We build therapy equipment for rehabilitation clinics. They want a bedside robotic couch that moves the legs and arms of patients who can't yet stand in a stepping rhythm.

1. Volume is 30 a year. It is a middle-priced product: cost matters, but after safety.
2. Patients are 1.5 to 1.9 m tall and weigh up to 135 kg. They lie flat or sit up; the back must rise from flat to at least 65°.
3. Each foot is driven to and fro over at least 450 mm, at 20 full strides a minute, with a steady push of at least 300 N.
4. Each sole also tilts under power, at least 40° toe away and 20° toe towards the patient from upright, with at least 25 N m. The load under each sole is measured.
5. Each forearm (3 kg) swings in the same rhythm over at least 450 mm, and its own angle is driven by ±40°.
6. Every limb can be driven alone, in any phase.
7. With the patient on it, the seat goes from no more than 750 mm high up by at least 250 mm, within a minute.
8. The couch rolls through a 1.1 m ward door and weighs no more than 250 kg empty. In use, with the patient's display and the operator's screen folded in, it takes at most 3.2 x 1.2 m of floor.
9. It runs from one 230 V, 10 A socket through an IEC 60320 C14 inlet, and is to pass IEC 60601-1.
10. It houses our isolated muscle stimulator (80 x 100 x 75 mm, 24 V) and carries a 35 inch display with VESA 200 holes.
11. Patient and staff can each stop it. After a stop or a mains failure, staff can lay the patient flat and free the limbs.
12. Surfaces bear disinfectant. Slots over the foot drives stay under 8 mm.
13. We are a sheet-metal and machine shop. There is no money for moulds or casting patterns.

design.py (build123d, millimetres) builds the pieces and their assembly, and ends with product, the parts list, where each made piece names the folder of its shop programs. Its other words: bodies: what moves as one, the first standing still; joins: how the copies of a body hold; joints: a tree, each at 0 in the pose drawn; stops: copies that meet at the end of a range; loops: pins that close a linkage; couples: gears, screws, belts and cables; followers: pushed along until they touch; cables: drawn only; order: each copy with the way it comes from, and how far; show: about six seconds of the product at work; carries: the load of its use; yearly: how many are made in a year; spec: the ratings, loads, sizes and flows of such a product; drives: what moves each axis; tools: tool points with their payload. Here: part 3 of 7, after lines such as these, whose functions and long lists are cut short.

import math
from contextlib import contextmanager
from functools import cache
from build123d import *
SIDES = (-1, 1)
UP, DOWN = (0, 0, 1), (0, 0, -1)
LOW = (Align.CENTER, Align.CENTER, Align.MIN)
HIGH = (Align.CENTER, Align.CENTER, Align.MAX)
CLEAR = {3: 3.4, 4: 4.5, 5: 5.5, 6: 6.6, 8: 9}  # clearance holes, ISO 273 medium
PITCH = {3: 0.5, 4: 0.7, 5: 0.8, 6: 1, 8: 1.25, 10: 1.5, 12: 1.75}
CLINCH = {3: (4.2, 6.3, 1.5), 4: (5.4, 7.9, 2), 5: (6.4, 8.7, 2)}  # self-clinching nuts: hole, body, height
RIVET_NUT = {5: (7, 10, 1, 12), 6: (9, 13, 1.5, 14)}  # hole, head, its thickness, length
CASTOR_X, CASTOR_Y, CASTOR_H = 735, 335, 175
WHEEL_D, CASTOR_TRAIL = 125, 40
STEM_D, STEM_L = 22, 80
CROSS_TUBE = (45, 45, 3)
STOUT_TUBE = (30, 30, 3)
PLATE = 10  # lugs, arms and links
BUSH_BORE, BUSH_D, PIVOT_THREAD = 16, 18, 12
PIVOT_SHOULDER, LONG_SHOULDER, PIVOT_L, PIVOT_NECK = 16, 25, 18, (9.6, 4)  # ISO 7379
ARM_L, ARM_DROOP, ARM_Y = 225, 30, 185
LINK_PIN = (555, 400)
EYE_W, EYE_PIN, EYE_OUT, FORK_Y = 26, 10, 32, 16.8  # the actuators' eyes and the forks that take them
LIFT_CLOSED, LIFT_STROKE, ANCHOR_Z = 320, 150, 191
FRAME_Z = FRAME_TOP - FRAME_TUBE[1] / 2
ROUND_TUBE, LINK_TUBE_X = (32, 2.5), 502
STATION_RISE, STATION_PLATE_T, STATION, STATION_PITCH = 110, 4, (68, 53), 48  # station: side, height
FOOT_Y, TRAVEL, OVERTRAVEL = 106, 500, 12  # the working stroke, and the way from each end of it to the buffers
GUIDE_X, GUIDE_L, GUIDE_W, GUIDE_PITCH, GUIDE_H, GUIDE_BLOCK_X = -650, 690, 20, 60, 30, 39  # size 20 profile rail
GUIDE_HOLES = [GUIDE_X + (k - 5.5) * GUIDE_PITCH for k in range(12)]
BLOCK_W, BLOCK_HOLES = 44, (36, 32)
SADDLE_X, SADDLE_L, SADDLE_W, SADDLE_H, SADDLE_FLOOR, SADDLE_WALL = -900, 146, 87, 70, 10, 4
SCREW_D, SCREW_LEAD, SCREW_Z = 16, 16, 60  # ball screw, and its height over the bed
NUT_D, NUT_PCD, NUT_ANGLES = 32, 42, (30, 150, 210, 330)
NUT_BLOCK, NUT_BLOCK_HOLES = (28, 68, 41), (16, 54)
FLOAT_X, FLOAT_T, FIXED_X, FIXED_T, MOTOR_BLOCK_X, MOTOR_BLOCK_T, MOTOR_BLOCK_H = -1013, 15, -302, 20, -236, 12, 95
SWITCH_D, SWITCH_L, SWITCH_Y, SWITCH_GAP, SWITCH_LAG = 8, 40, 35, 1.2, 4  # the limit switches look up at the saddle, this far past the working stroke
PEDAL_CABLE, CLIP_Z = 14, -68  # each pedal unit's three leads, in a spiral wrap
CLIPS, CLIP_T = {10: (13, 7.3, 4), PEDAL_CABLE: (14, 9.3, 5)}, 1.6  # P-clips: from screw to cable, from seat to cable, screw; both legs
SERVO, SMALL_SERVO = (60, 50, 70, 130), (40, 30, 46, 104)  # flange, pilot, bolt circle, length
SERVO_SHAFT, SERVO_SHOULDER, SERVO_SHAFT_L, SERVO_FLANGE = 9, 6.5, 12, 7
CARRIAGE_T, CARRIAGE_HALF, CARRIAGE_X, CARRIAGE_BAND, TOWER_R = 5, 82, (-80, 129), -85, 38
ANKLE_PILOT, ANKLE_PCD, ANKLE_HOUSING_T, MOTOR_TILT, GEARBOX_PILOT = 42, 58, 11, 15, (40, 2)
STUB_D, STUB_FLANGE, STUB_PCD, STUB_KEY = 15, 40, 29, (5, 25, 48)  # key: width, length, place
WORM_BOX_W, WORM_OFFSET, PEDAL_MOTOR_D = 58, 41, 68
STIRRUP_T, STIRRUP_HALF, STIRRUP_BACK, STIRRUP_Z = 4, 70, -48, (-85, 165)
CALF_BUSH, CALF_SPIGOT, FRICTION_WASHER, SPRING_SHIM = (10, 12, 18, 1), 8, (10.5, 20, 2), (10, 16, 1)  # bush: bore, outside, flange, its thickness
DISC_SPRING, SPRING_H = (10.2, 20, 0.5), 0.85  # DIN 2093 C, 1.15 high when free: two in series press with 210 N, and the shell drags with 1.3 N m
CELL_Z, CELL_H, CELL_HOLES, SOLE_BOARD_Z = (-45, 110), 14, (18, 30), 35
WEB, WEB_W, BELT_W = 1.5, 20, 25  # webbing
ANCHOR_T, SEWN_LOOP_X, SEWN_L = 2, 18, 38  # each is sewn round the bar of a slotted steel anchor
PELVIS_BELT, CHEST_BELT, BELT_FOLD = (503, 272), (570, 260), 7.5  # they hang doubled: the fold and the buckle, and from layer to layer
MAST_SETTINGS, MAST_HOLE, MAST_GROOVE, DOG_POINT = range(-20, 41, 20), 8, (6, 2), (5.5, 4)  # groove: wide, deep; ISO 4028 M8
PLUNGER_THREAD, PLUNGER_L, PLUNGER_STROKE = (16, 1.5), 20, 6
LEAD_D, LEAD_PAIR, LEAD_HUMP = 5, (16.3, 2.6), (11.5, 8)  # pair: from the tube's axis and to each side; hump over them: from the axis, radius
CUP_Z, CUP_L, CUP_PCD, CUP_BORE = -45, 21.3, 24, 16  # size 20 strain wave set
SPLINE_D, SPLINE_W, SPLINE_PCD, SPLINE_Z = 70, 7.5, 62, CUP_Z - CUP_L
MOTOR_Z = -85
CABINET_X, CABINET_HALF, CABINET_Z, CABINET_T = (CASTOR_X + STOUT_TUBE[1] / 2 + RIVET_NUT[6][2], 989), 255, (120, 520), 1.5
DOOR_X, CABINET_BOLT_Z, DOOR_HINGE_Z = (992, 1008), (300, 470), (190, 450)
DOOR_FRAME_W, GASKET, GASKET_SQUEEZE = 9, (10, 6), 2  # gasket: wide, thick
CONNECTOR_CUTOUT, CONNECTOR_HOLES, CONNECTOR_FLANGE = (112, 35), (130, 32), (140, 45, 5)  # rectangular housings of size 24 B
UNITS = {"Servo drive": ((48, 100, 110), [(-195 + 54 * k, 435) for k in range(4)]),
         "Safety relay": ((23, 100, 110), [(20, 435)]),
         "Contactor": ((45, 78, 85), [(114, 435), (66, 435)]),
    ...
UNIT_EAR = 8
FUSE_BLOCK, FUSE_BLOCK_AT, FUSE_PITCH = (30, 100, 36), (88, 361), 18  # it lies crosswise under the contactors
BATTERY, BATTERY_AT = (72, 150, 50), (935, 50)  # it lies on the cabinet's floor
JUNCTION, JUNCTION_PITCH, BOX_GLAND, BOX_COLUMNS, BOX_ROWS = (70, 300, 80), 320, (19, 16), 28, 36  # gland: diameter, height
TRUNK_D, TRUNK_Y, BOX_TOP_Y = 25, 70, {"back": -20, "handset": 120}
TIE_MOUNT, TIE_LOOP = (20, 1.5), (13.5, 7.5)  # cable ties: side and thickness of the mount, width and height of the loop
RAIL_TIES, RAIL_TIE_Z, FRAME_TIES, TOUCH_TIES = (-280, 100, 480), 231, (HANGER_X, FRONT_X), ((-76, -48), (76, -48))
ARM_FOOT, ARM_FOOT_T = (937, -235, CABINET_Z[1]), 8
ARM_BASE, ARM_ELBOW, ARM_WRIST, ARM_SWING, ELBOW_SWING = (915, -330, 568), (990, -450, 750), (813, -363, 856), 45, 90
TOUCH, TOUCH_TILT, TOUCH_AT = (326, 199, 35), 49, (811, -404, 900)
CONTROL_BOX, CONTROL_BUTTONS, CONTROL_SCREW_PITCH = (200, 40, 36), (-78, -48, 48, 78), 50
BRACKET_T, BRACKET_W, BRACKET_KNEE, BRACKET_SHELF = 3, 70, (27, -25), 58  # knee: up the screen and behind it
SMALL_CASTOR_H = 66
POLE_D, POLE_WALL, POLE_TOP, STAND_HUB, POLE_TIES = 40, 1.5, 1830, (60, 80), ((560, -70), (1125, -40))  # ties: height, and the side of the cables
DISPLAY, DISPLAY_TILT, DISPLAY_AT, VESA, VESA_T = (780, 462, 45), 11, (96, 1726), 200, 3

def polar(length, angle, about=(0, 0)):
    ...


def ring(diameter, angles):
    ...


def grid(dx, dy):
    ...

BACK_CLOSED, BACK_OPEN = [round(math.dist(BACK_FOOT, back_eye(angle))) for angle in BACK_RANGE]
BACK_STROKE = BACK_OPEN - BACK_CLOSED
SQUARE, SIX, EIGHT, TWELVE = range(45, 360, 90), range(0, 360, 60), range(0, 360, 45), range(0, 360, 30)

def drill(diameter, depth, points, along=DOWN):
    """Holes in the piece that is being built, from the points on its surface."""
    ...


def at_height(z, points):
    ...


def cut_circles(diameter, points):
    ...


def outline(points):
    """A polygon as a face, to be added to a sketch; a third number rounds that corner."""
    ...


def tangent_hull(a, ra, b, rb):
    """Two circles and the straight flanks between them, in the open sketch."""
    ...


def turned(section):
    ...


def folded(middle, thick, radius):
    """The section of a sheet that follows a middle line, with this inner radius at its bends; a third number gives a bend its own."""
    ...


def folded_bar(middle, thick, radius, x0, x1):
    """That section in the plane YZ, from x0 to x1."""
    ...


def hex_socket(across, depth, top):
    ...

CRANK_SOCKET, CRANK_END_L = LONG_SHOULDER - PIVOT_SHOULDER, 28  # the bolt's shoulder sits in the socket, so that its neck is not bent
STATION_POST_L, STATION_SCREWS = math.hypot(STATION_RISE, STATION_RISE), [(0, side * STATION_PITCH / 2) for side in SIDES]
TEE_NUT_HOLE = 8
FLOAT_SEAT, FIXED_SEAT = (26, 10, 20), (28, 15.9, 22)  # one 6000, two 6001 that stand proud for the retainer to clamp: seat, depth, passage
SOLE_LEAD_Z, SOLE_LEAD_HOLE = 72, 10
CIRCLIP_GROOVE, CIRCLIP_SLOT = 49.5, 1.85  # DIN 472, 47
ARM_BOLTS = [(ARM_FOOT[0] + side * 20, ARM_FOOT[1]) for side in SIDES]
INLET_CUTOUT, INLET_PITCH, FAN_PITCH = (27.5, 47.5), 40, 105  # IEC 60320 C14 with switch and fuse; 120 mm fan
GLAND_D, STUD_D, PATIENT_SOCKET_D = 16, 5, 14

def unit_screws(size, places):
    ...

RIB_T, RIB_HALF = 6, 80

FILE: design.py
def make_display_rib():
    """About the middle of the display's back, with y up."""
    face = polar(-VESA_T, -DISPLAY_TILT)
    with BuildPart() as rib:
        with BuildSketch():
            add(outline([(POLE_D / 2 - DISPLAY_AT[0], -RIB_HALF), polar(-RIB_HALF, 90 - DISPLAY_TILT, face), polar(RIB_HALF, 90 - DISPLAY_TILT, face), (POLE_D / 2 - DISPLAY_AT[0], RIB_HALF)]))
        extrude(amount=RIB_T / 2, both=True)
    return rib.part


def make_display_plate():
    with BuildPart() as plate:  # VESA 200
        with BuildSketch():
            RectangleRounded(VESA + 30, VESA + 30, 15)
            with GridLocations(VESA * 0.55, 1, 2, 1):
                RectangleRounded(55, 150, 15, mode=Mode.SUBTRACT)
            cut_circles(CLEAR[6], grid(VESA, VESA))
        extrude(amount=-VESA_T)
    return plate.part


# ---------------------------------------------------------------- standard parts

CAP_HEAD = {3: (5.5, 2.5), 4: (7, 3), 5: (8.5, 4), 6: (10, 5), 8: (13, 6)}  # ISO 4762: head, key
BUTTON_HEAD = {3: (5.7, 1.65, 2), 4: (7.6, 2.2, 2.5), 5: (9.5, 2.75, 3), 6: (10.5, 3.3, 4), 8: (14, 4.4, 5)}  # ISO 7380: head, height, key
NUT = {3: (5.5, 2.4), 4: (7, 3.2), 5: (8, 4.7), 6: (10, 5.2), 8: (13, 6.8), 12: (18, 10.8)}  # ISO 4032: across flats, height
RIVET_NUT_NECK = {5: 6.5, 6: 7.5}  # the thread begins this far under the head
BEARINGS = {"6000": (10, 26, 8, 15.1), "6001": (12, 28, 8, 17.1), "6002": (15, 32, 9, 20.4), "7005": (25, 47, 12, 32)}  # bore, outside, width, inner ring


def rod(diameter, z0, z1, mode=Mode.ADD):
    with Locations((0, 0, z0)):
        Cylinder(diameter / 2, z1 - z0, align=LOW, mode=mode)


def block(x, y, z, radius=0, mode=Mode.ADD):
    """A box between these limits, with its upright edges rounded."""
    with BuildSketch(Plane.XY.offset(z[0])) as base:
        with Locations((sum(x) / 2, sum(y) / 2)):
            RectangleRounded(x[1] - x[0], y[1] - y[0], radius) if radius else Rectangle(x[1] - x[0], y[1] - y[0])
    extrude(base.sketch, amount=z[1] - z[0], mode=mode)


def peg(diameter, length, point, along):
    with Locations(Location(Plane(point, z_dir=along))):
        Cylinder(diameter / 2, length, align=LOW)


def both(half):
    return -half, half


def shank(d, length):
    return [(0, -length), (d / 2, -length, 0.1 * d), (d / 2, 0)]


@cache
def cap_screw(d, length):
    head, key = CAP_HEAD[d]
    with BuildPart() as screw:
        add(turned(shank(d, length) + [(head / 2, 0), (head / 2, d, 0.1 * d), (0, d)]))
        hex_socket(key, 0.55 * d, d)
    return screw.part


@cache
def button_screw(d, length):
    head, high, key = BUTTON_HEAD[d]
    with BuildPart() as screw:
        add(turned(shank(d, length) + [(head / 2, 0), (head / 2, 0.15 * high), (0.4 * head, 0.65 * high), (0.62 * key, high), (0, high)]))
        hex_socket(key, 0.6 * high, high)
    return screw.part


@cache
def set_screw(d, length):
    with BuildPart() as screw:
        add(turned(shank(d, length) + [(0, 0)]))
        hex_socket(d / 2, 0.4 * d, 0)
    return screw.part


@cache
def clinch_nut(d):
    hole, body, high = CLINCH[d]
    return turned([(d / 2, -0.9), (hole / 2, -0.9), (hole / 2, 0), (body / 2, 0), (body / 2, high), (d / 2, high)])


@cache
def rivet_nut(d):
    hole, head, thick, length = RIVET_NUT[d]
    neck = [(0.58 * d, thick), (0.58 * d, -RIVET_NUT_NECK[d]), (d / 2, -RIVET_NUT_NECK[d])]
    return turned(neck + [(d / 2, -length), (hole / 2, -length, 0.4), (hole / 2, 0), (head / 2, 0), (head / 2, thick)])


@cache
def hex_nut(d, collar=0):
    across, high = NUT[d]
    with BuildPart() as nut:
        with BuildSketch():
            RegularPolygon(across / 2, 6, major_radius=False)
        extrude(amount=high)
        if collar:
            rod(0.9 * across, high, high + collar)
        Hole(d / 2)
    return nut.part


@cache
def washer(bore, outside, thick):
    return turned([(bore / 2, 0), (outside / 2, 0), (outside / 2, thick), (bore / 2, thick)])


def inner_ring(size):
    bore, outside, width, shoulder = BEARINGS[size]
    return washer(bore, shoulder, width)


def outer_ring(size):
    bore, outside, width, shoulder = BEARINGS[size]
    return washer(shoulder + 0.6, outside, width)


@cache
def parallel_key(width, high, length):
    with BuildPart() as key:  # DIN 6885 A
        with BuildSketch():
            SlotOverall(length, width)
        extrude(amount=high)
    return key.part


PLUG_HEAD = 3


@cache
def tube_plug(section):
    wide, high, wall = section
    with BuildPart() as plug:
        block(both(wide / 2), both(high / 2), (0, PLUG_HEAD), wall + 1)
        block(both(wide / 2 - wall + 0.03), both(high / 2 - wall + 0.03), (-12, 0), 1)
        block(both(wide / 2 - wall - 2), both(high / 2 - wall - 2), (-12, 0), 1, Mode.SUBTRACT)
    return plug.part


def make_back_tube_cap():
    """It slopes down to the backrest's board."""
    wide, high, wall = STOUT_TUBE
    with BuildPart() as cap:
        add(tube_plug(STOUT_TUBE))
        block(both(wide / 2), both(high / 2), (0, high), wall + 1)
        split(bisect_by=Plane((0, 0, high / 2 + 1), z_dir=(0, -1, 1)), keep=Keep.BOTTOM)
    return cap.part


PLUG_SCREW, PLUG_SCREWS = (4, 12), [(-15, side * 15) for side in SIDES]


def make_front_bar_plug():
    inside, (d, length) = CROSS_TUBE[0] / 2 - CROSS_TUBE[2] - 1, PLUG_SCREW
    with BuildPart() as plug:
        add(tube_plug(CROSS_TUBE))
        block((-inside, -10), both(inside), (-length, 0))  # the wedge that its two screws draw up
        drill(d, PLUG_HEAD + length, at_height(PLUG_HEAD, PLUG_SCREWS))
    return plug.part


def make_pole_cap():
    grip = POLE_D / 2 - POLE_WALL + 0.04
    return turned([(0, 0), (grip - 4, 0), (grip - 4, -18), (grip, -18, 0.5), (grip, 0), (POLE_D / 2, 0), (POLE_D / 2, 3, 1), (0, 3)])


def make_pivot_bush():
    outside = BUSH_D / 2 + 0.02  # it is sold oversize
    return turned([(BUSH_BORE / 2, -11), (outside, -11, 0.5), (outside, 0), (12, 0), (12, 1), (BUSH_BORE / 2, 1, 0.3)])


def shoulder_screw(length):
    (neck, neck_l), shoulder = PIVOT_NECK, BUSH_BORE / 2 - 0.02
    with BuildPart() as screw:
        add(turned([(0, -PIVOT_L), (PIVOT_THREAD / 2, -PIVOT_L, 1), (PIVOT_THREAD / 2, -neck_l), (neck / 2, -neck_l), (neck / 2, 0), (shoulder, 0, 0.4), (shoulder, length),
                    (12, length), (12, length + 10, 1), (0, length + 10)]))
        hex_socket(8, 6.6, length + 10)
    return screw.part


def make_pivot_bolt():
    return shoulder_screw(PIVOT_SHOULDER)


def make_long_pivot_bolt():
    return shoulder_screw(LONG_SHOULDER)


def make_actuator_pin():
    with BuildPart() as screw:  # ISO 7379, 10 x 40
        add(turned([(0, -13), (4, -13, 0.75), (4, -2.8), (3.1, -2.8), (3.1, 0), (4.98, 0, 0.3), (4.98, 40), (8, 40), (8, 47, 0.6), (0, 47)]))
        hex_socket(5, 4.2, 47)
    return screw.part


def make_tee_nut():
    return turned([(3, -7.7), (TEE_NUT_HOLE / 2, -7.7), (TEE_NUT_HOLE / 2, 0), (9.5, 0), (9.5, 1.3), (3, 1.3)])


def make_circlip():
    with BuildPart() as clip:  # DIN 472, 47 x 1.75
        with BuildSketch():
            Circle(CIRCLIP_GROOVE / 2)
            with Locations((0, -0.9)):
                Circle(21.2, mode=Mode.SUBTRACT)
            with Locations(*[(side * 6, -20.8) for side in SIDES]):
                Circle(3)
            with Locations((0, -25)):
                Rectangle(7.3, 20, mode=Mode.SUBTRACT)
            cut_circles(2.5, [(side * 6, -20.8) for side in SIDES])
        extrude(amount=1.75)
    return clip.part


def make_plunger_body():
    """Its tip, on z = 0, is screwed against the mast and takes out the play."""
    with BuildPart() as body:
        add(turned([(MAST_HOLE / 2, 0), (PLUNGER_THREAD[0] / 2, 0, 1), (PLUNGER_THREAD[0] / 2, PLUNGER_L), (MAST_HOLE / 2, PLUNGER_L)]))
        rod(11, 5, 8 + PLUNGER_STROKE, Mode.SUBTRACT)
    return body.part


def make_star_knob():
    pin, z = MAST_HOLE / 2 - 0.03, PLUNGER_L
    with BuildPart() as knob:
        add(turned([(0, -5), (pin, -5, 0.8), (pin, 5), (5.4, 5), (5.4, 8), (pin, 8), (pin, z), (10, z), (10, z + 5), (17, z + 5), (17, z + 16, 3), (0, z + 16)]))
        with Locations((0, 0, z + 5)):
            with PolarLocations(19, 7):
                Cylinder(4.8, 11, align=LOW, mode=Mode.SUBTRACT)
    return knob.part


GUIDE_SCREW_L = 12


def make_guide_screw():
    with BuildPart() as screw:
        add(set_screw(8, GUIDE_SCREW_L - DOG_POINT[1]))
        rod(DOG_POINT[0], -GUIDE_SCREW_L, DOG_POINT[1] - GUIDE_SCREW_L)
    return screw.part


CLAMP_STUD = 16


def make_clamping_lever():
    with BuildPart() as lever:
        add(turned(shank(6, CLAMP_STUD) + [(5, 0), (5, 4), (7, 4), (7, 20, 1.5), (0, 20)]))
        with BuildSketch(Plane.XZ):
            tangent_hull((4, 13), 5, (63, 27), 3.5)
        extrude(amount=4, both=True)
    return lever.part


def spring_pin(d, length):
    with BuildPart() as pin:  # ISO 8752, as it sits in its hole
        add(turned([(0.3 * d, 0), (d / 2, 0, 0.1 * d), (d / 2, -length, 0.1 * d), (0.3 * d, -length)]))
        block(both(0.35), (-d, 0), (-length, 0), mode=Mode.SUBTRACT)
    return pin.part


@cache
def dowel(d, length, over=0.01):
    """Tolerance m6, unless it is an oversize one."""
    r = (d + over) / 2
    return turned([(0, 0), (r, 0, 0.1 * d), (r, length, 0.1 * d), (0, length)])


def make_jam_nut():
    return ring_nut(18, PIVOT_THREAD, -6)


def make_earth_stud():
    return turned([(0, 0), (STUD_D / 2, 0), (STUD_D / 2, 16, 0.6), (0, 16)])

def strap_anchor(width, screw):
    """Cranked, so that the webbing passes under its bar."""
    low, high, bar = ANCHOR_T / 2, 2 * WEB, SEWN_LOOP_X - 1.1
    with BuildPart() as anchor:
        with BuildSketch(Plane.XZ):
            add(folded([(-7, low), (6.5, low), (10.5, high), (bar + 5, high)], ANCHOR_T, ANCHOR_T))
        extrude(amount=width, both=True)
        with BuildSketch():
            half = [(-7, 6, 4), (11, width / 2 + 4, 4), (bar + 5, width / 2 + 4, 3)]
            add(outline(half + [(x, -y, r) for x, y, r in reversed(half)]))
            cut_circles(CLEAR[screw], [(0, 0)])
        extrude(amount=2 * high, mode=Mode.INTERSECT)
        block((bar - 3, bar), both(width / 2 + 1), (0, 2 * high), 0.9, Mode.SUBTRACT)
    return anchor.part


def make_strap_anchor():
    return strap_anchor(WEB_W, 4)


def make_belt_anchor():
    return strap_anchor(BELT_W, 5)


def make_cam_buckle():
    """Its own strap is sewn round the bar at the origin; the other one goes in under the lever."""
    way, (low, high), bar = both(WEB_W / 2 + 0.5), (-1.5, 6), 1.1
    with BuildPart() as buckle:
        block((-4, 28), both(WEB_W / 2 + 3), (low, high), 2)
        block((6, 25), both(WEB_W / 2 - 1), (high, high + 2), 2)
        for z in ((low, 2 * WEB - 1), (2 * WEB + 1, high)):
            block((-4, bar), way, z, mode=Mode.SUBTRACT)
        block((bar, bar + 3), way, (low, high), mode=Mode.SUBTRACT)
        block((12, 28), way, (0, WEB + 1), mode=Mode.SUBTRACT)
        block((12, 16), way, (low, 0), mode=Mode.SUBTRACT)
    return buckle.part


def buckle_half():
    """The ladder lock, and the clip by which it is parked on the belt."""
    block((-22, 0), both(BELT_W / 2 + 4.5), (-2, BELT_FOLD + WEB + 2), 4)
    for z in (0, BELT_FOLD):
        block(both(25), both(BELT_W / 2), (z, z + WEB), mode=Mode.SUBTRACT)


BUCKLE_TONGUE = (WEB + 1.2, BELT_FOLD - 1.2)


def make_buckle():
    with BuildPart() as socket:
        block((-10, 22), both(BELT_W / 2 + 4.5), (-2, BELT_FOLD + WEB + 2), 4)
        buckle_half()
        block((0, 22), both(BELT_W / 2 + 2), BUCKLE_TONGUE, mode=Mode.SUBTRACT)
        block((2, 11), both(BELT_W), BUCKLE_TONGUE, mode=Mode.SUBTRACT)  # the barbs are pressed in here
    return socket.part


def make_buckle_tongue():
    low, high = BUCKLE_TONGUE
    with BuildPart() as tongue:
        buckle_half()
        with BuildSketch(Plane.XY.offset(low + 0.1)):
            Rectangle(21, 6, align=(Align.MIN, Align.CENTER))
            for side in SIDES:
                add(outline([(x, side * (BELT_W / 2 + y)) for x, y in ((0, -1), (0, 1.8), (11.2, 1.8), (11.2, 4), (20, 1), (20, -1))]))
        extrude(amount=high - low - 0.2)
    return tongue.part


def make_calf_bush():
    bore, outside, flange, thick = CALF_BUSH
    return turned([(bore / 2, -STIRRUP_T), (outside / 2 + 0.02, -STIRRUP_T, 0.5), (outside / 2 + 0.02, 0), (flange / 2, 0), (flange / 2, thick), (bore / 2, thick)])


def make_disc_spring():
    bore, outside, thick = DISC_SPRING
    return turned([(bore / 2, 0), (outside / 2, SPRING_H - thick), (outside / 2, SPRING_H), (bore / 2, thick)])  # as it is fitted


# ---------------------------------------------------------------- castors; the wheel trails toward +x

AXLE_Z = WHEEL_D / 2 - CASTOR_H


def make_castor_stem():
    return turned([(0, -30), (8, -30), (8, -6), (19, -6), (19, 0, 1), (STEM_D / 2 - 0.1, 0), (STEM_D / 2 - 0.1, STEM_L, 1.5), (0, STEM_L)])


def make_castor_fork():
    with BuildPart() as fork:
        add(turned([(0, -48), (27, -48), (27, -6.1, 5), (0, -6.1)]))
        with BuildSketch(Plane.XZ):
            add(outline([(-26, -40), (-26, -100, 25), (CASTOR_TRAIL, AXLE_Z - 30, 25), (CASTOR_TRAIL + 40, AXLE_Z), (CASTOR_TRAIL + 40, -50, 20), (20, -36)]))
        extrude(amount=10, both=True)
        with BuildSketch(Plane.XZ):  # the guard over both wheels, with the brake's tread
            with BuildLine(mode=Mode.PRIVATE) as arch:
                CenterArc((CASTOR_TRAIL, AXLE_Z), WHEEL_D / 2 + 5, 70, 115)
            SlotArc(arch.wire(), 5)
        extrude(amount=24, both=True)
        drill(16.1, 25, [(0, 0, -6)])
        drill(12.1, 22, [(CASTOR_TRAIL, -11, AXLE_Z)], (0, 1, 0))
    return fork.part


def make_castor_wheel():
    disc = [(6, 10.2), (54, 10.2), (54, 33), (46, 35), (14, 35), (14, 33), (0, 33)]
    return turned([(r, -z) for r, z in reversed(disc)] + disc)


def make_castor_cap():
    return turned([(0, 33), (14, 33), (14, 36, 1), (0, 36)])


def make_castor_tyre():
    with BuildPart() as tyre:
        with BuildSketch(Plane.XZ):
            add(outline([(54, -11), (WHEEL_D / 2, -11, 5), (WHEEL_D / 2, 11, 5), (54, 11)]))
        revolve(axis=Axis.Z)
    return tyre.part


SMALL_WHEEL, SMALL_TRAIL = 50, 20
SMALL_AXLE_Z = SMALL_WHEEL / 2 - SMALL_CASTOR_H


def make_stand_castor_stem():
    return turned([(0, -12), (5, -12), (5, -4), (13, -4), (13, 0), (5, 0), (5, 15, 1), (0, 15)])


def make_stand_castor_fork():
    with BuildPart() as fork:
        with BuildSketch(Plane.XZ):
            add(outline([(-16, -4.1), (20, -4.1), (SMALL_TRAIL + 12, SMALL_AXLE_Z - 10, 9), (SMALL_TRAIL - 12, SMALL_AXLE_Z - 10, 9), (-16, -16)]))
        extrude(amount=14, both=True)
        block((-30, 50), both(10.2), (-70, -14), mode=Mode.SUBTRACT)
        drill(10.1, 8.1, [(0, 0, -4)])
        drill(6.1, 30, [(SMALL_TRAIL, -15, SMALL_AXLE_Z)], (0, 1, 0))
    return fork.part


def make_stand_castor_wheel():
    disc = [(SMALL_WHEEL / 2, 10, 3), (3, 10), (3, 14), (0, 14)]
    return turned([(r, -z, *rest) for r, z, *rest in reversed(disc)] + disc)


# ---------------------------------------------------------------- linear actuators: the rear eye on the origin, the stroke along z

def actuator_eye(z, way):
    with BuildSketch(Plane.XZ) as eye:
        with Locations((0, z)):
            Circle(12)
            Rectangle(22, 18, align=(Align.CENTER, Align.MIN if way > 0 else Align.MAX))
            Circle(EYE_PIN / 2 + 0.03, mode=Mode.SUBTRACT)
    extrude(eye.sketch, amount=EYE_W / 2, both=True)


def actuator_case(closed, stroke):
    gland = closed - 38
    with BuildPart() as case:
        block(both(35), both(32), (17, 120), 14)
        fillet(case.faces().sort_by(Axis.Z)[-1].edges(), 6)
        actuator_eye(0, 1)
        rod(36, 120, closed - 25)
        peg(60, 110, (0, -30, 70), (0, -1, 0))  # the motor
        rod(30.2, gland - stroke - 10, gland, Mode.SUBTRACT)
        rod(25.1, gland, closed, Mode.SUBTRACT)
    return case.part


def actuator_rod(closed, stroke):
    """Its eye is on the origin."""
    piston = -38 - stroke
    with BuildPart() as ram:
        rod(25, piston, -17)
        rod(30, piston - 10, piston)
        actuator_eye(0, -1)
    return ram.part


def make_lift_actuator():
    return actuator_case(LIFT_CLOSED, LIFT_STROKE)


def make_lift_actuator_rod():
    return actuator_rod(LIFT_CLOSED, LIFT_STROKE)


def make_back_actuator():
    return actuator_case(BACK_CLOSED, BACK_STROKE)


def make_back_actuator_rod():
    return actuator_rod(BACK_CLOSED, BACK_STROKE)


# ---------------------------------------------------------------- servos, from the flange's face

def servo_case(size):
    flange, pilot, circle, length = size
    with BuildPart() as case:
        block(both(flange / 2), both(flange / 2), (-length, 0), flange / 12)
        corners = ring(circle, SQUARE)
        drill(CLEAR[4], SERVO_FLANGE, at_height(0, corners))
        for x, y in corners:  # room for the screws
            block(sorted((x - math.copysign(4, x), 2 * x)), sorted((y - math.copysign(4, y), 2 * y)), (-length, -SERVO_FLANGE), 3, Mode.SUBTRACT)
        rod(pilot, 0, 2.5)
        block(both(flange / 5), (flange / 2, flange / 2 + 12), (-length + 4, -length + 34), 2)  # sockets for power, brake and encoder
        rod(12.1, -10, 3, Mode.SUBTRACT)
        rod(flange / 2 + 1, -0.6 * length, -10, Mode.SUBTRACT)
    return case.part


def make_servo():
    return servo_case(SERVO)


def make_cradle_servo():
    return servo_case(SMALL_SERVO)


CRADLE_PLUG_L, CRADLE_PLUGS = 28, [(0, -SMALL_SERVO[0] / 2 - 12, MOTOR_Z - SMALL_SERVO[3] + z) for z in (26, 12)]


def make_cradle_plug():
    return turned([(0, 0), (6.5, 0), (6.5, 9, 0.5), (5.5, 9), (5.5, 18), (6, 18), (6, CRADLE_PLUG_L, 2), (0, CRADLE_PLUG_L)])  # coupling nut, body and cord grip


def servo_shaft(size):
    tip, magnets, end = SERVO_SHOULDER + SERVO_SHAFT_L, size[0] / 4, 0.1 - 0.6 * size[3]
    with BuildPart() as shaft:
        add(turned([(0, end), (magnets, end), (magnets, -10.1), (6, -10.1), (6, SERVO_SHOULDER), (SERVO_SHAFT / 2, SERVO_SHOULDER), (SERVO_SHAFT / 2, tip, 0.3), (0, tip)]))
        block(both(1.5), (3, SERVO_SHAFT / 2 + 1.2), (SERVO_SHOULDER + 1, tip - 1))  # its key
        drill(3, 9, [(0, 0, tip)])
    return shaft.part


def make_servo_rotor():
    return servo_shaft(SERVO)


def make_cradle_servo_rotor():
    return servo_shaft(SMALL_SERVO)


def servo_keyway(z0, z1):
    block(both(1.5), (0, SERVO_SHAFT / 2 + 1.4), (z0, z1), mode=Mode.SUBTRACT)


# ---------------------------------------------------------------- strain wave set; the cup hangs below z = 0

CUP_BOSS_T, GENERATOR_L = 4.3, 12.2


def make_circular_spline():
    with BuildPart() as spline:
        add(turned([(25.45, 0), (SPLINE_D / 2, 0, 0.7), (SPLINE_D / 2, SPLINE_W, 0.7), (25.45, SPLINE_W)]))
        drill(3.5, SPLINE_W, at_height(SPLINE_W, ring(SPLINE_PCD, TWELVE)))
    return spline.part


def make_flexspline():
    with BuildPart() as cup:
        add(turned([(CUP_BORE / 2, -CUP_L), (16, -CUP_L), (16, 0.3 - CUP_L), (24.9, 0.3 - CUP_L, 2), (24.9, -0.6), (25.2, 0), (25.2, SPLINE_W), (24.3, SPLINE_W),
                    (24.3, 0.9 - CUP_L, 1.8), (16, 0.9 - CUP_L), (16, CUP_BOSS_T - CUP_L), (CUP_BORE / 2, CUP_BOSS_T - CUP_L)]))
        drill(CLEAR[5], CUP_BOSS_T, at_height(-CUP_L, ring(CUP_PCD, EIGHT)), UP)
    return cup.part


def make_wave_generator():
    with BuildPart() as plug:
        add(turned([(SERVO_SHAFT / 2, 0), (24.15, 0), (24.15, 7.2), (22.2, 7.2), (22.2, 4), (19.4, 4), (19.4, 7.2), (10.45, 7.2), (10.45, GENERATOR_L), (SERVO_SHAFT / 2, GENERATOR_L)]))
        servo_keyway(0, GENERATOR_L)
    return plug.part


# ---------------------------------------------------------------- guide and ball screw

def guide_section(play):
    w, waist, h = GUIDE_W / 2 + play, 7.3 + play, 17.5
    half = [(w, -play), (w, 8), (waist, 10), (waist, 12), (w, 14), (w, h + play - 1), (w - 1, h + play)]
    return outline(half + [(-y, z) for y, z in reversed(half)])


GUIDE_SEAT = 9


def make_guide_rail():
    with BuildPart() as rail:
        with BuildSketch(Plane.YZ.offset(GUIDE_X)):
            add(guide_section(0))
        extrude(amount=GUIDE_L / 2, both=True)
        drill(6, GUIDE_SEAT, [(x, 0, 0) for x in GUIDE_HOLES], UP)
        drill(9.5, GUIDE_SEAT, [(x, 0, GUIDE_SEAT) for x in GUIDE_HOLES], UP)
    return rail.part


def make_guide_block():
    with BuildPart() as runner:
        block(both(25.25), both(BLOCK_W / 2), (4.6, GUIDE_H))
        block(both(38.75), both(21.3), (4.6, GUIDE_H - 1.3))
        with BuildSketch(Plane.YZ):
            add(guide_section(0.1))
        extrude(amount=40, both=True, mode=Mode.SUBTRACT)
        drill(5, 6, at_height(GUIDE_H, grid(*BLOCK_HOLES)))
    return runner.part


# Along the track, from the end of the thread at the fixed bearings
SCREW_SHOULDER = FIXED_X + FIXED_T - FIXED_SEAT[1]
THREAD_L = 701
LOCK_THREAD, SCREW_END, COUPLING_L, COUPLING_SCREWS = (16, 30), 45, 36, (6, 27)
NUT_FLANGE = 10


def make_ball_screw():
    with BuildPart() as screw:
        add(turned([(0, -THREAD_L - 8), (5, -THREAD_L - 8, 0.5), (5, -THREAD_L), (SCREW_D / 2, -THREAD_L, 0.5), (SCREW_D / 2, 0), (6, 0), (6, LOCK_THREAD[1], 0.5),
                    (5, LOCK_THREAD[1]), (5, SCREW_END, 0.5), (0, SCREW_END)]))
        block(both(4), (SERVO_SHAFT / 2, 6), (LOCK_THREAD[1] + 3, SCREW_END), mode=Mode.SUBTRACT)  # a flat for the coupling's screw
    return screw.part


def make_ball_nut():
    with BuildPart() as nut:
        rod(53, 0, NUT_FLANGE)
        block(both(30), both(19), (0, NUT_FLANGE), mode=Mode.INTERSECT)
        rod(NUT_D - 0.02, -NUT_BLOCK[0], 0)
        Hole(SCREW_D / 2 + 0.05)
        drill(CLEAR[4], NUT_FLANGE, at_height(NUT_FLANGE, ring(NUT_PCD, NUT_ANGLES)))
    return nut.part


def make_screw_lock_nut():
    with BuildPart() as nut:
        rod(17, 0, 5)
        block(both(9.5), both(9.5), (5, 14), 3)
        Hole(6)
    return nut.part


def make_coupling():
    with BuildPart() as coupling:
        add(turned([(5, 0), (15, 0, 0.5), (15, 12), (14, 12), (14, 23), (15, 23), (15, COUPLING_L, 0.5), (SERVO_SHAFT / 2, COUPLING_L), (SERVO_SHAFT / 2, 18), (5, 18)]))
        servo_keyway(22, COUPLING_L)
        drill(4, 15, [(0, 0, z) for z in COUPLING_SCREWS], (1, 0, 0))
    return coupling.part


BUFFER_L = SADDLE_X - SADDLE_L / 2 - OVERTRAVEL - FLOAT_X - FLOAT_T


def make_buffer():
    return turned(shank(4, 10) + [(5, 0), (5, BUFFER_L, 1), (0, BUFFER_L)])


def make_limit_switch():
    return turned([(0, -SWITCH_L), (SWITCH_D / 2, -SWITCH_L), (SWITCH_D / 2, 0, 0.3), (0, 0)])


def make_switch_nut():
    return ring_nut(13, SWITCH_D, 4)


def p_clip(size):
    reach, rise, screw = CLIPS[size]
    with BuildPart() as clip:  # about its screw; band and rubber lining in one
        block((-6, reach), both(6), (0, CLIP_T), 2)
        peg(2 * rise - 0.2, 14, (reach, -7, rise), (0, 1, 0))
        drill(size, 14, [(reach, -7, rise)], (0, 1, 0))
        drill(CLEAR[screw], CLIP_T, [(0, 0, CLIP_T)])
    return clip.part


def make_cable_clip():
    return p_clip(2 * LEAD_D)


def make_wrap_clip():
    return p_clip(PEDAL_CABLE)


# ---------------------------------------------------------------- pedal drive: the output along z, the motor along x

GEARBOX_SINK, MOTOR_START, MOTOR_END, MOTOR_CAP = 8, 45, 195, 9
MOTOR_AXIS = Plane((0, WORM_OFFSET, WORM_BOX_W / 2), x_dir=(0, 1, 0), z_dir=(1, 0, 0))


def make_pedal_gearbox():
    with BuildPart() as box:
        rod(2 * TOWER_R, 0, WORM_BOX_W)
        fillet(box.edges().filter_by(GeomType.CIRCLE), 2)
        with Locations(MOTOR_AXIS):
            add(turned([(0, -36), (20, -36, 4), (20, 26), (PEDAL_MOTOR_D / 2 - 2, 36), (PEDAL_MOTOR_D / 2 - 2, MOTOR_START), (0, MOTOR_START)]))
        pilot, proud = GEARBOX_PILOT
        rod(pilot - 0.04, -proud, WORM_BOX_W + proud)
        rod(25.1, -proud, WORM_BOX_W + proud, Mode.SUBTRACT)
        rod(30.1, 20, WORM_BOX_W - 20, Mode.SUBTRACT)
        holes = ring(ANKLE_PCD, SQUARE)
        drill(CLEAR[5], WORM_BOX_W, at_height(0, holes), UP)
        drill(9.5, GEARBOX_SINK, at_height(0, holes), UP)
        drill(9.5, GEARBOX_SINK, at_height(WORM_BOX_W, holes))
    return box.part


def make_pedal_gear_sleeve():
    with BuildPart() as sleeve:
        rod(25, 0.5, WORM_BOX_W - 0.5)
        rod(30, 20.1, WORM_BOX_W - 20.1)
        Hole(STUB_D / 2 + 0.02)
        block(both(STUB_KEY[0] / 2), (0, STUB_D / 2 + 2.3), (0, WORM_BOX_W), mode=Mode.SUBTRACT)
    return sleeve.part


def make_pedal_motor():
    r = PEDAL_MOTOR_D / 2
    return turned([(0, MOTOR_START), (r, MOTOR_START, 1), (r, 168), (r - 1.5, 168), (r - 1.5, 173), (r, 173), (r, MOTOR_END), (0, MOTOR_END)])


def make_pedal_encoder():
    r = PEDAL_MOTOR_D / 2
    return turned([(0, MOTOR_END), (r, MOTOR_END), (r, MOTOR_END + MOTOR_CAP, 2), (0, MOTOR_END + MOTOR_CAP)])


PLUG_AT, PLUG_DROP = 160, 52


def make_pedal_plugs():
    """Two angled plugs under the motor, in its own axes."""
    r = PEDAL_MOTOR_D / 2
    with BuildPart() as plugs:
        block((-r - 8, -r), both(22), (PLUG_AT - 12, PLUG_AT + 8), 2)
        for side in SIDES:
            peg(18, PLUG_DROP - r, (-r - 8, side * 11, PLUG_AT - 2), (-1, 0, 0))
            peg(16, 60, (-PLUG_DROP + 1, side * 11, PLUG_AT - 2), DOWN)
    return plugs.part


def make_load_cell():
    """Its fixed end is at +y."""
    with BuildPart() as beam:
        block(both(11), both(35), (1, CELL_H - 1))
        block(both(11), (12, 35), (0, 1))
        block(both(11), (-35, -12), (CELL_H - 1, CELL_H))
        drill(8, 22, [(-11, side * 3, CELL_H / 2) for side in SIDES], (1, 0, 0))
        drill(5, CELL_H, [(0, side * y, CELL_H) for side in SIDES for y in CELL_HOLES])
    return beam.part


# ---------------------------------------------------------------- electrics

EAR_T = 2


def electric_unit(name):
    """A cased unit with an ear and cooling slots at each end."""
    wide, high, deep = UNITS[name][0]
    with BuildPart() as unit:
        block(both(wide / 2), both(high / 2), (0, deep - 10), 2)
        block(both(wide / 2 - 3), both(high / 2 - 20), (deep - 10, deep), 2)
        block(both(8), both(high / 2 + UNIT_EAR + 1), (0, EAR_T), 2)
        drill(CLEAR[4], EAR_T, at_height(EAR_T, unit_screws((wide, high), [(0, 0)])))
        with Locations(*[(0, side * high / 2, deep * share) for side in SIDES for share in (0.3, 0.45, 0.6)]):
            Box(wide - 10, 4, 4, mode=Mode.SUBTRACT)
    return unit.part


def eared_box(size):
    wide, high, deep = size
    block(both(wide / 2), both(high / 2), (0, deep), 3)
    block(both(8), both(high / 2 + UNIT_EAR + 1), (0, EAR_T), 2)
    drill(CLEAR[4], EAR_T, at_height(EAR_T, unit_screws(size, [(0, 0)])))


def make_fuse_block():
    with BuildPart() as holder:  # five blade fuses between a row of outlets and the bars that feed them
        eared_box(FUSE_BLOCK)
        with Locations((0, 0, FUSE_BLOCK[2])):
            with GridLocations(1, FUSE_PITCH, 1, 5):
                Box(11, 4, 6, align=LOW)
    return holder.part


def make_battery():
    with BuildPart() as battery:
        eared_box(BATTERY)
        fillet(battery.faces().sort_by(Axis.Z)[-1].edges(), 2)
    return battery.part


def make_junction_box():
    """Its y points down."""
    deep, wide, high = JUNCTION
    with BuildPart() as box:
        block(both(wide / 2), both(high / 2), (0, deep), 6)
        block(both(JUNCTION_PITCH / 2 + 7), both(9), (0, 3), 3)
        drill(CLEAR[5], 3, [(side * JUNCTION_PITCH / 2, 0, 3) for side in SIDES])
        with Locations((0, 0, deep)):
            with GridLocations(BOX_COLUMNS, BOX_ROWS, 10, 2):
                Cylinder(BOX_GLAND[0] / 2, BOX_GLAND[1], align=LOW)
        for diameter, places in ((TRUNK_D + 12, both(TRUNK_Y)), (BOX_GLAND[0], BOX_TOP_Y.values())):
            for x in places:
                peg(diameter, BOX_GLAND[1], (x, -high / 2, deep / 2), (0, -1, 0))
    return box.part


def make_mains_inlet():
    with BuildPart() as inlet:
        block(both(15.5), both(25.75), (0, 3), 3)
        block(both(25), both(5), (0, 3), 4)
        block(both(13.5), both(23.5), (-28, 0), 2)
        block(both(12), (-21, -4), (-14, 3), 3, Mode.SUBTRACT)
        block(both(10), (8, 20), (3, 7), 1)  # the rocker
        drill(CLEAR[3], 3, [(side * INLET_PITCH / 2, 0, 3) for side in SIDES])
    return inlet.part


FAN_T = 25


def make_fan():
    with BuildPart() as fan:
        block(both(60), both(60), (0, FAN_T), 7)
        Hole(57.8)
        rod(42, 0, FAN_T - 2)
        for arm in ((60, 3), (3, 60)):
            block(both(arm[0] - 1), both(arm[1] - 1), (0, 3))
        with Locations((0, 0, 14)):
            with PolarLocations(37, 7):
                Box(38, 26, 1.5, rotation=(30, 0, 0))
        drill(CLEAR[4], FAN_T, at_height(FAN_T, grid(FAN_PITCH, FAN_PITCH)))
    return fan.part


def grommet(hole, bore, lip, t):
    """The lip is on the side that is pushed through the panel."""
    rim, flange = hole / 2 + lip, hole / 2 + 3.5
    return turned([(bore / 2, -t - 2.2), (rim, -t - 2.2, 1), (rim, -t), (hole / 2, -t), (hole / 2, 0), (flange, 0), (flange, 2.2, 1), (bore / 2, 2.2)])


GLAND_H = 23


def make_cable_gland():
    with BuildPart() as gland:
        add(turned([(3.6, -7), (GLAND_D / 2, -7, 0.8), (GLAND_D / 2, 0), (9.5, 0), (9.5, GLAND_H, 3), (3.6, GLAND_H)]))
        for z0, z1 in ((1, 5.5), (8, 16)):
            with BuildSketch(Plane.XY.offset(z0)):
                RegularPolygon(9.6, 6, major_radius=False)
                Circle(9, mode=Mode.SUBTRACT)
            extrude(amount=z1 - z0)
    return gland.part


def make_cable_tie():
    with BuildPart() as tie:  # the cables run along x; band and mount in one
        side, thick = TIE_MOUNT
        block((-side / 2, side / 2), (-side / 2, side / 2), (0, thick), 2)
        with BuildSketch(Plane.YZ) as band:
            with Locations((0, thick + TIE_LOOP[1] / 2)):
                RectangleRounded(TIE_LOOP[0] + 2, TIE_LOOP[1] + 2, 3)
                RectangleRounded(*TIE_LOOP, 2, mode=Mode.SUBTRACT)
        extrude(band.sketch, amount=1.8, both=True)
    return tie.part


def make_pole_tie():
    with BuildPart() as tie:  # the cables lie on its +x side
        for grown, mode in ((1.2, Mode.ADD), (0, Mode.SUBTRACT)):
            with BuildSketch():
                tangent_hull((0, 0), POLE_D / 2 + grown, (POLE_D / 2, 0), 8 + grown)
            extrude(amount=2.4, both=True, mode=mode)
        block((-POLE_D / 2 - 6, -POLE_D / 2 - 0.5), both(4), both(3.5), 1)
    return tie.part


def make_gland_nut():
    return ring_nut(22, GLAND_D, 5)


def make_pedal_grommet():
    return grommet(SOLE_LEAD_HOLE, 5, 0.8, STIRRUP_T)


SOCKET_IN, PLUG_OUT = 18, 100


def make_trunk_connector():
    """Bulkhead housing and hood, mated; the panel's outer face is z = 0."""
    (long, wide, thick), insert = CONNECTOR_FLANGE, [both(size / 2 - 0.5) for size in CONNECTOR_CUTOUT]
    with BuildPart() as connector:
        block(both(60), both(21.5), (0, PLUG_OUT - 20), 5)
        fillet(connector.faces().sort_by(Axis.Z)[-1].edges(), 4)
        block(both(long / 2), both(wide / 2), (0, thick), 4)
        block(*insert, (-SOCKET_IN, 0), 2)
        block(both(45), both(25), (18, 36), 2)  # the locking lever
        rod(TRUNK_D + 10, PLUG_OUT - 20, PLUG_OUT)
        drill(CLEAR[4], thick, at_height(thick, grid(*CONNECTOR_HOLES)))
    return connector.part


def make_signal_connector():
    return make_trunk_connector()


PATIENT_SOCKET_IN = 16


def make_patient_socket():
    r = PATIENT_SOCKET_D / 2
    return turned([(0, -PATIENT_SOCKET_IN), (r, -PATIENT_SOCKET_IN, 0.5), (r, 0), (r + 2.5, 0), (r + 2.5, 4, 1), (r - 2, 4), (r - 2, -8), (0, -8)])


def make_patient_socket_nut():
    return ring_nut(17, PATIENT_SOCKET_D, 4)


def make_earth_lug():
    with BuildPart() as tag:
        with BuildSketch():
            Circle(5)
            Rectangle(12, 4, align=(Align.MIN, Align.CENTER))
            cut_circles(5.3, [(0, 0)])
        extrude(amount=0.8)
        peg(4, 8, (10, 0, 2), (1, 0, 0))
    return tag.part


MUSHROOM = [(14.75, 0), (14.75, 11, 1), (9, 11), (9, 20), (20, 26), (20, 39, 5), (0, 39)]


def make_stop_button():
    return turned([(0, -13), (11, -13), (11, 0), *MUSHROOM])


STATION_SEAM = 32


def make_stop_station():
    with BuildPart() as box:
        block(both(STATION[0] / 2), both(STATION[0] / 2), (0, STATION_SEAM), 6)
        peg(19, 16, (STATION[0] / 2, 0, STATION_SEAM / 2), (1, 0, 0))  # its gland
        drill(4, 10, at_height(0, STATION_SCREWS), UP)
    return box.part


def make_stop_station_lid():
    with BuildPart() as lid:
        block(both(STATION[0] / 2), both(STATION[0] / 2), (STATION_SEAM, STATION[1]), 6)
        fillet(lid.faces().sort_by(Axis.Z)[-1].edges(), 3)
    return lid.part


def make_stop_station_button():
    return turned([(0, 0), *MUSHROOM])


def make_stop_contacts():
    with BuildPart() as contacts:
        block(both(15), both(20), (-47, -CABINET_T), 3)
        rod(22, -13.5, 0, Mode.SUBTRACT)
    return contacts.part


LOCK_GRIP, CAM_W, CAM_T, CAM_RAMP = DOOR_X[1] - CABINET_X[1] + CABINET_T, 20, 4, (7, GASKET_SQUEEZE + 1)


def make_lock_barrel():
    with BuildPart() as barrel:
        rod(19, -16, 0)
        block(both(10), both(8), (-16, 0), mode=Mode.INTERSECT)
        rod(23, 0, 2.5)
        Hole(6.55)
    return barrel.part


def ring_nut(across, bore, thick):
    with BuildPart() as nut:
        with BuildSketch():
            RegularPolygon(across / 2, 6, major_radius=False)
            Circle(bore / 2, mode=Mode.SUBTRACT)
        extrude(amount=-thick)
    return nut.part


def make_lock_nut():
    return ring_nut(22, 19, 3)


def make_lock_cam():
    half = [(CAM_W / 2, -CAM_T), (CAM_W / 2, -CAM_RAMP[1]), (CAM_W / 2 - CAM_RAMP[0], 0)]
    with BuildPart() as cam:
        with BuildSketch(Plane.YZ.offset(-8)):  # its ramps draw the door onto the gasket
            add(outline([(side * y, z - LOCK_GRIP) for side in SIDES for y, z in half[::side]]))
        extrude(amount=8 + 35, dir=(1, 0, 0))
        rod(13, -LOCK_GRIP - CAM_T, 2.5)
        block(both(4), both(1), (-10, 3), mode=Mode.SUBTRACT)
    return cam.part


DOOR_HINGE_D, DOOR_HINGE_L, DOOR_PIN_D = 12, 30, 7
E_CLIP, E_CLIP_Z = (5, 11, 0.7), DOOR_HINGE_L + 0.5  # groove, outside, thickness


def make_hinge_pin():
    r, groove, top = DOOR_PIN_D / 2 - 0.05, E_CLIP[0] / 2, E_CLIP_Z + E_CLIP[2] + 0.04
    return turned([(0, -DOOR_HINGE_L), (DOOR_HINGE_D / 2, -DOOR_HINGE_L, 3), (DOOR_HINGE_D / 2, 0), (r, 0), (r, E_CLIP_Z), (groove, E_CLIP_Z), (groove, top), (r, top),
                   (r, top + 2.5, 1), (0, top + 2.5)])


def make_hinge_socket():
    return turned([(DOOR_PIN_D / 2, 0), (DOOR_HINGE_D / 2, 0), (DOOR_HINGE_D / 2, DOOR_HINGE_L, 0.5), (DOOR_PIN_D / 2, DOOR_HINGE_L)])


def make_hinge_clip():
    groove, outside, thick = E_CLIP
    with BuildPart() as clip:  # DIN 6799; it keeps the locked door from being lifted off its pins
        with BuildSketch():
            Circle(outside / 2)
            Circle(groove / 2, mode=Mode.SUBTRACT)
            Rectangle(outside, 0.82 * groove, align=(Align.MIN, Align.CENTER), mode=Mode.SUBTRACT)
        extrude(amount=thick)
    return clip.part


HANDSET_FACE = ((-32, 22), (5, 50))  # the slope under the thumb


def make_handset():
    with BuildPart() as grip:
        with BuildSketch(Plane.XZ):
            add(outline([(-32, 0, 4), (32, 0, 4), (44, 52, 10), (*HANDSET_FACE[1], 14), (*HANDSET_FACE[0], 10)]))
        extrude(amount=32, both=True)
        fillet(grip.faces().filter_by(Axis.Y).edges(), 3)
    return grip.part


def make_handset_button():
    return turned([(0, 0), (8, 0), (8, 3), (12, 3), (12, 8, 2), (0, 8)])


def make_handset_strap():
    """It goes round the back of the hand, so that a weak hand doesn't lose the stop."""
    line = [(32, 36), (52, 36), (52, 4), (32, 4)]
    return folded_bar([(-y, z) for y, z in line], WEB, 10, 5, 5 + WEB_W)


# ---------------------------------------------------------------- screens, with the middle of their back on the origin

def screen_case(size, border, chin, vesa, thread):
    wide, high, deep = size
    with BuildPart() as case:
        block(both(wide / 2), both(high / 2), (deep - 16, deep), 6)
        with BuildSketch() as back:
            RectangleRounded(0.6 * wide, 0.62 * high, 15)
        with BuildSketch(Plane.XY.offset(deep - 16)) as rim:
            RectangleRounded(wide - 30, high - 30, 15)
        loft([back.sketch, rim.sketch])
        window(size, border, chin, 0, (-4, 0), Mode.SUBTRACT)
        window(size, border, chin, 6.5, (-5, -1.5), Mode.SUBTRACT)
        drill(thread, 12, at_height(0, grid(vesa, vesa)), UP)
    return case.part


def window(size, border, chin, lap, depths, mode=Mode.ADD):
    """The picture's area, wider by the lap all round, between two depths under the front."""
    wide, high, deep = size
    block(both(wide / 2 - border + lap), (chin - high / 2 - lap, high / 2 - border + lap), [deep + z for z in depths], mode=mode)


def screen_glass(size, border, chin):
    with BuildPart() as glass:
        window(size, border, chin, 5, (-4, -1.5))
    return glass.part


def screen_bed(size, border, chin):
    with BuildPart() as bed:  # foam tape behind the glass
        window(size, border, chin, 5, (-5, -4))
        window(size, border, chin, -3, (-5, -4), Mode.SUBTRACT)
    return bed.part


DISPLAY_RIM, TOUCH_RIM, TOUCH_VESA = (12, 18), (16, 30), 100


def make_display():
    wide, high, deep = DISPLAY
    with BuildPart() as case:
        add(screen_case(DISPLAY, *DISPLAY_RIM, VESA, 6))
        with BuildSketch(Plane.XY.offset(deep - 2)):  # the housing of its key and lamp
            add(outline([(-45, -high / 2), (-33, -high / 2 - 6, 4), (33, -high / 2 - 6, 4), (45, -high / 2)]))
        extrude(amount=-12)
    return case.part


def make_display_panel():
    return screen_glass(DISPLAY, *DISPLAY_RIM)


def make_display_gasket():
    return screen_bed(DISPLAY, *DISPLAY_RIM)


def make_touchscreen_gasket():
    return screen_bed(TOUCH, *TOUCH_RIM)


def make_touchscreen():
    wide, high, deep = TOUCH
    with BuildPart() as case:
        add(screen_case(TOUCH, *TOUCH_RIM, TOUCH_VESA, 4))
        with BuildSketch(Plane.XY.offset(deep)):  # the loudspeakers' slots
            with Locations((0, 11 - high / 2)):
                with GridLocations(170, 4, 2, 3):
                    SlotOverall(100, 1.6)
        extrude(amount=-1, mode=Mode.SUBTRACT)
    return case.part


def make_touchscreen_panel():
    return screen_glass(TOUCH, *TOUCH_RIM)


# The monitor arm is built where it stands.
ARM_PLATE_T = 3
TOUCH_PLANE = Plane(TOUCH_AT, x_dir=(1, 0, 0), z_dir=(0, -math.sin(math.radians(TOUCH_TILT)), math.cos(math.radians(TOUCH_TILT))))


def arm_beam(a, b, wide, high):
    """A bar from one point to another, with two upright flanks."""
    run = Vector(b) - Vector(a)
    with BuildSketch(Plane(a, x_dir=run.cross(Vector(UP)), z_dir=run)) as section:
        RectangleRounded(wide, high, 8)
    extrude(section.sketch, amount=run.length)


def above(point, z):
    return point[0], point[1], z


def make_arm_base():
    (x, y, z), side = ARM_FOOT, -CABINET_HALF
    with BuildPart() as base:
        arm_beam((x, side - 22, z - 14), above(ARM_BASE, ARM_BASE[2] - 26), 28, 32)
        peg(44, 46, ARM_BASE, DOWN)
        peg(19.9, 24, ARM_BASE, UP)
        block((x - 32, x + 32), (side - 5, y + 18), (z, z + ARM_FOOT_T), 8)
        block((x - 24, x + 24), (side - 5, side), (z - 80, z), 2)
        block((x - 17, x + 17), (side - 36, side - 2), (z - 34, z + 4), 4)
        peg(26, 75, (x, side - 15, z - 95), UP)
        drill(6, ARM_FOOT_T, at_height(z, ARM_BOLTS), UP)
    return base.part


def make_lower_arm():
    z = ARM_ELBOW[2]
    with BuildPart() as link:
        peg(44, 50, ARM_BASE, UP)
        arm_beam(above(ARM_BASE, ARM_BASE[2] + 24), above(ARM_ELBOW, z - 22), 32, 34)
        peg(46, 42, ARM_ELBOW, DOWN)
        peg(19.9, 24, ARM_ELBOW, UP)
        drill(20, 25, [ARM_BASE], UP)
    return link.part


def make_upper_arm():
    with BuildPart() as link:
        peg(46, 54, ARM_ELBOW, UP)
        arm_beam(above(ARM_ELBOW, ARM_ELBOW[2] + 27), above(ARM_WRIST, ARM_WRIST[2] - 12), 34, 44)
        peg(40, 60, above(ARM_WRIST, ARM_WRIST[2] - 38), UP)
        with Locations(TOUCH_PLANE.offset(-ARM_PLATE_T)):
            Box(36, 40, 56 - ARM_PLATE_T, align=HIGH)
        drill(20, 25, [ARM_ELBOW], UP)
    return link.part


def make_arm_plate():
    with BuildPart() as plate:  # it is screwed to the screen, and then latches onto the arm's head
        Box(TOUCH_VESA + 16, TOUCH_VESA + 16, ARM_PLATE_T, align=HIGH)
        with GridLocations(TOUCH_VESA, TOUCH_VESA, 2, 2):
            Hole(CLEAR[4] / 2)
    return plate.part


SHELF = Pos(0, *BRACKET_KNEE) * Rot(-TOUCH_TILT, 0, 0) * Pos(0, BRACKET_SHELF - CONTROL_BOX[1] / 2, BRACKET_T / 2)
CONTROL_SCREWS = [(side * CONTROL_SCREW_PITCH / 2, 0) for side in SIDES]
LOWER_VESA, UPPER_VESA = [[(side * TOUCH_VESA / 2, y) for side in SIDES] for y in both(TOUCH_VESA / 2)]

def make_control_bracket():
    """It shares the screen's upper two screws, and its shelf lies level."""
    z, half, knee = -ARM_PLATE_T - BRACKET_T / 2, TOUCH_VESA / 2 + 8, BRACKET_KNEE
    with BuildPart() as bracket:
        add(folded_bar([(half, z), (knee[0], z), knee, polar(BRACKET_SHELF, -TOUCH_TILT, knee)], BRACKET_T, BRACKET_T, *both(BRACKET_W / 2)))
        block(both(half), (half - 18, half), (z - BRACKET_T / 2, z + BRACKET_T / 2), 6)
        drill(CLEAR[4], BRACKET_T, at_height(-ARM_PLATE_T, UPPER_VESA))
        with Locations(*[SHELF * Pos(x, y, 0) for x, y in CONTROL_SCREWS]):
            Cylinder(CLEAR[4] / 2, BRACKET_T, align=HIGH, mode=Mode.SUBTRACT)
    return bracket.part


def make_control_box():
    long, wide, high = CONTROL_BOX
    with BuildPart() as box:
        block(both(long / 2), both(wide / 2), (0, high), 6)
        fillet(box.faces().sort_by(Axis.Z)[-1].edges(), 3)
        peg(*BOX_GLAND, (TOUCH_TIES[1][0], 0, 0), DOWN)
        drill(4, 10, at_height(0, CONTROL_SCREWS), UP)
    return box.part


def make_control_stop():
    return make_stop_station_button()


def make_reset_button():
    return turned([(0, 0), (11, 0), (11, 6, 1), (8.5, 6), (8.5, 5), (0, 5)])  # it lies within its collar


def make_rescue_button():
    return turned([(0, 0), (11, 0), (11, 10, 1), (8.5, 10), (8.5, 5), (0, 5)])  # a high collar keeps it from being pressed by chance


# ---------------------------------------------------------------- the parts list

WHITE, ORANGE, CABINET_GREY, STAND_GREY = "#d4d5d7 paint", "#d9583a paint", "#c3c4c6 paint", "#8f9194 paint"
TEAL, PAD_GREY, BLACK, LIGHT_PLASTIC = "#2a6a70 plastic", "#7d8386 plastic", "black plastic", "#cfd0d3 plastic"
FRAME_STEEL, STEEL, SHEET, STAINLESS = "structural steel S355", "mild steel S235", "steel DC01", "stainless steel 304"
ALUMINIUM, ALUMINIUM_SHEET = "aluminium 6061-T6", "aluminium 5052-H32"
PIECES = {}


def made(material, finish, *names):
    for name in names:
        PIECES[name] = {"folder": name.lower().replace(" ", "_"), "material": material, "finish": finish}


def bought(unit, *parts):
    """Each part of the unit: name, material, finish, grams and its threads."""
    for name, material, finish, grams, *threads in parts:
        PIECES[name] = {"bought": unit, "material": material, "finish": finish, "grams": grams}
        if threads:
            PIECES[name]["threads"] = threads


def thread(d, start, end, male=False, pitch=None):
    return {"male": male, "d": d, "pitch": pitch or PITCH[d], "from": list(start), "to": list(end)}


def tapped(d, points, z0, z1):
    return [thread(d, (x, y, z0), (x, y, z1)) for x, y in points]


made(FRAME_STEEL, WHITE, "Base rail", "Base cross tube", "Castor post", "Anchor tube", "Upright", "Upright bar", "Lug foot", "Lift lug", "Anchor lug", "Actuator lug", "Crank tube",
     "Crank end", "Crank arm", "Drive horn", "Front tie horn", "Rear tie horn", "Tie rod", "Tie rib", "Lift link", "Link brace", "Hanger", "Link lug", "Side tube", "Front bar", "Track tube",
     "Hanger tube", "Actuator tube", "Rear bar", "Link tube", "Seat post", "Seat rail", "Seat cross tube", "Seat lug", "Back lug", "Pad tab", "Lever pad",
     "Back tube", "Back cross tube", "Back yoke", "Station post", "Station plate")
made(STEEL, WHITE, "Ramp bracket")
made("steel C45", "zinc steel", "Idle stub", "Drive stub")
made("steel C45", "bright steel", "Output shaft", "Inner spacer", "Outer spacer")
made("plywood", "plywood", "Seat board", "Back board", "Leg pad board", "Ramp board")
made("plywood", "#16171a paint", "Panel board")
made("foam", "#e6dfc3 plastic", "Seat foam", "Back foam", "Leg pad foam", "Ramp foam", "Panel foam", "Bolster foam")
made("fabric", TEAL, "Seat cover", "Back cover", "Leg pad cover", "Ramp cover", "Left panel cover", "Right panel cover", "Bolster sheet", "Bolster cover")
made(ALUMINIUM, "aluminium", "Track bed", "Floating block", "Fixed block", "Motor block", "Nut block", "Ankle housing", "Lever barrel", "Lever motor plate")
made(ALUMINIUM, "#16171a paint", "Head motor plate")
made(ALUMINIUM, "black anodised aluminium", "Saddle")
made(ALUMINIUM, "#85878a paint", "Head barrel", "Cradle hub")
made(STEEL, "zinc steel", "Bearing retainer")
made(ALUMINIUM_SHEET, "#16171a paint", "Track cover", "Track guard", "Cable trough")
made("acetal (POM)", BLACK, "Calf rest")
made(ALUMINIUM_SHEET, ORANGE, "Carriage", "Stirrup", "Sole plate", "Calf shell")
made(ALUMINIUM_SHEET, "#85878a paint", "Cradle")
made("foam", PAD_GREY, "Sole pad", "Calf liner", "Cradle pad", "Lever sleeve")
made("fabric", BLACK, "Long calf strap", "Short calf strap", "Foot strap", "Short foot strap", "Pelvis strap", "Chest strap")  # polyester webbing
made("fabric", BLACK, "Wrist loop", "Wrist strap")  # back-to-back hook-and-loop tape, which closes on itself at any length
made(FRAME_STEEL, ORANGE, "Outer cheek", "Inner cheek", "Housing floor")
made("steel C45", ORANGE, "Index disc")
made(STAINLESS, "stainless steel", "Sector", "Lever hub", "Lever socket", "Lever tube", "Mast collar", "Mast", "Head foot", "Calf journal")
made(SHEET, CABINET_GREY, "Cabinet shell", "Cabinet back", "Cabinet door", "Door frame", "Door lip")
made("foam", "black rubber", "Door gasket")
made(ALUMINIUM_SHEET, "#16171a paint", "Control bracket")
made(STEEL, CABINET_GREY, "Doubler")
made("galvanised steel DX51D", "zinc steel", "Chassis plate")
made("FR4", "green plastic", "Control board", "Sole board")
made(STEEL, STAND_GREY, "Front stand leg", "Rear stand leg", "Far stand leg", "Star plate", "Stand hub", "Pole", "Display rib", "Display plate")

PIECES["Crank end"]["threads"] = tapped(PIVOT_THREAD, [(0, 0)], -CRANK_SOCKET, -CRANK_END_L)
for name, eye in (("Crank arm", ARM_L), ("Back lug", 0), ("Link lug", math.dist((LINK_TUBE_X, FRAME_Z), LINK_PIN))):
    PIECES[name]["threads"] = tapped(PIVOT_THREAD, [(eye, 0)], -PLATE / 2, PLATE / 2)
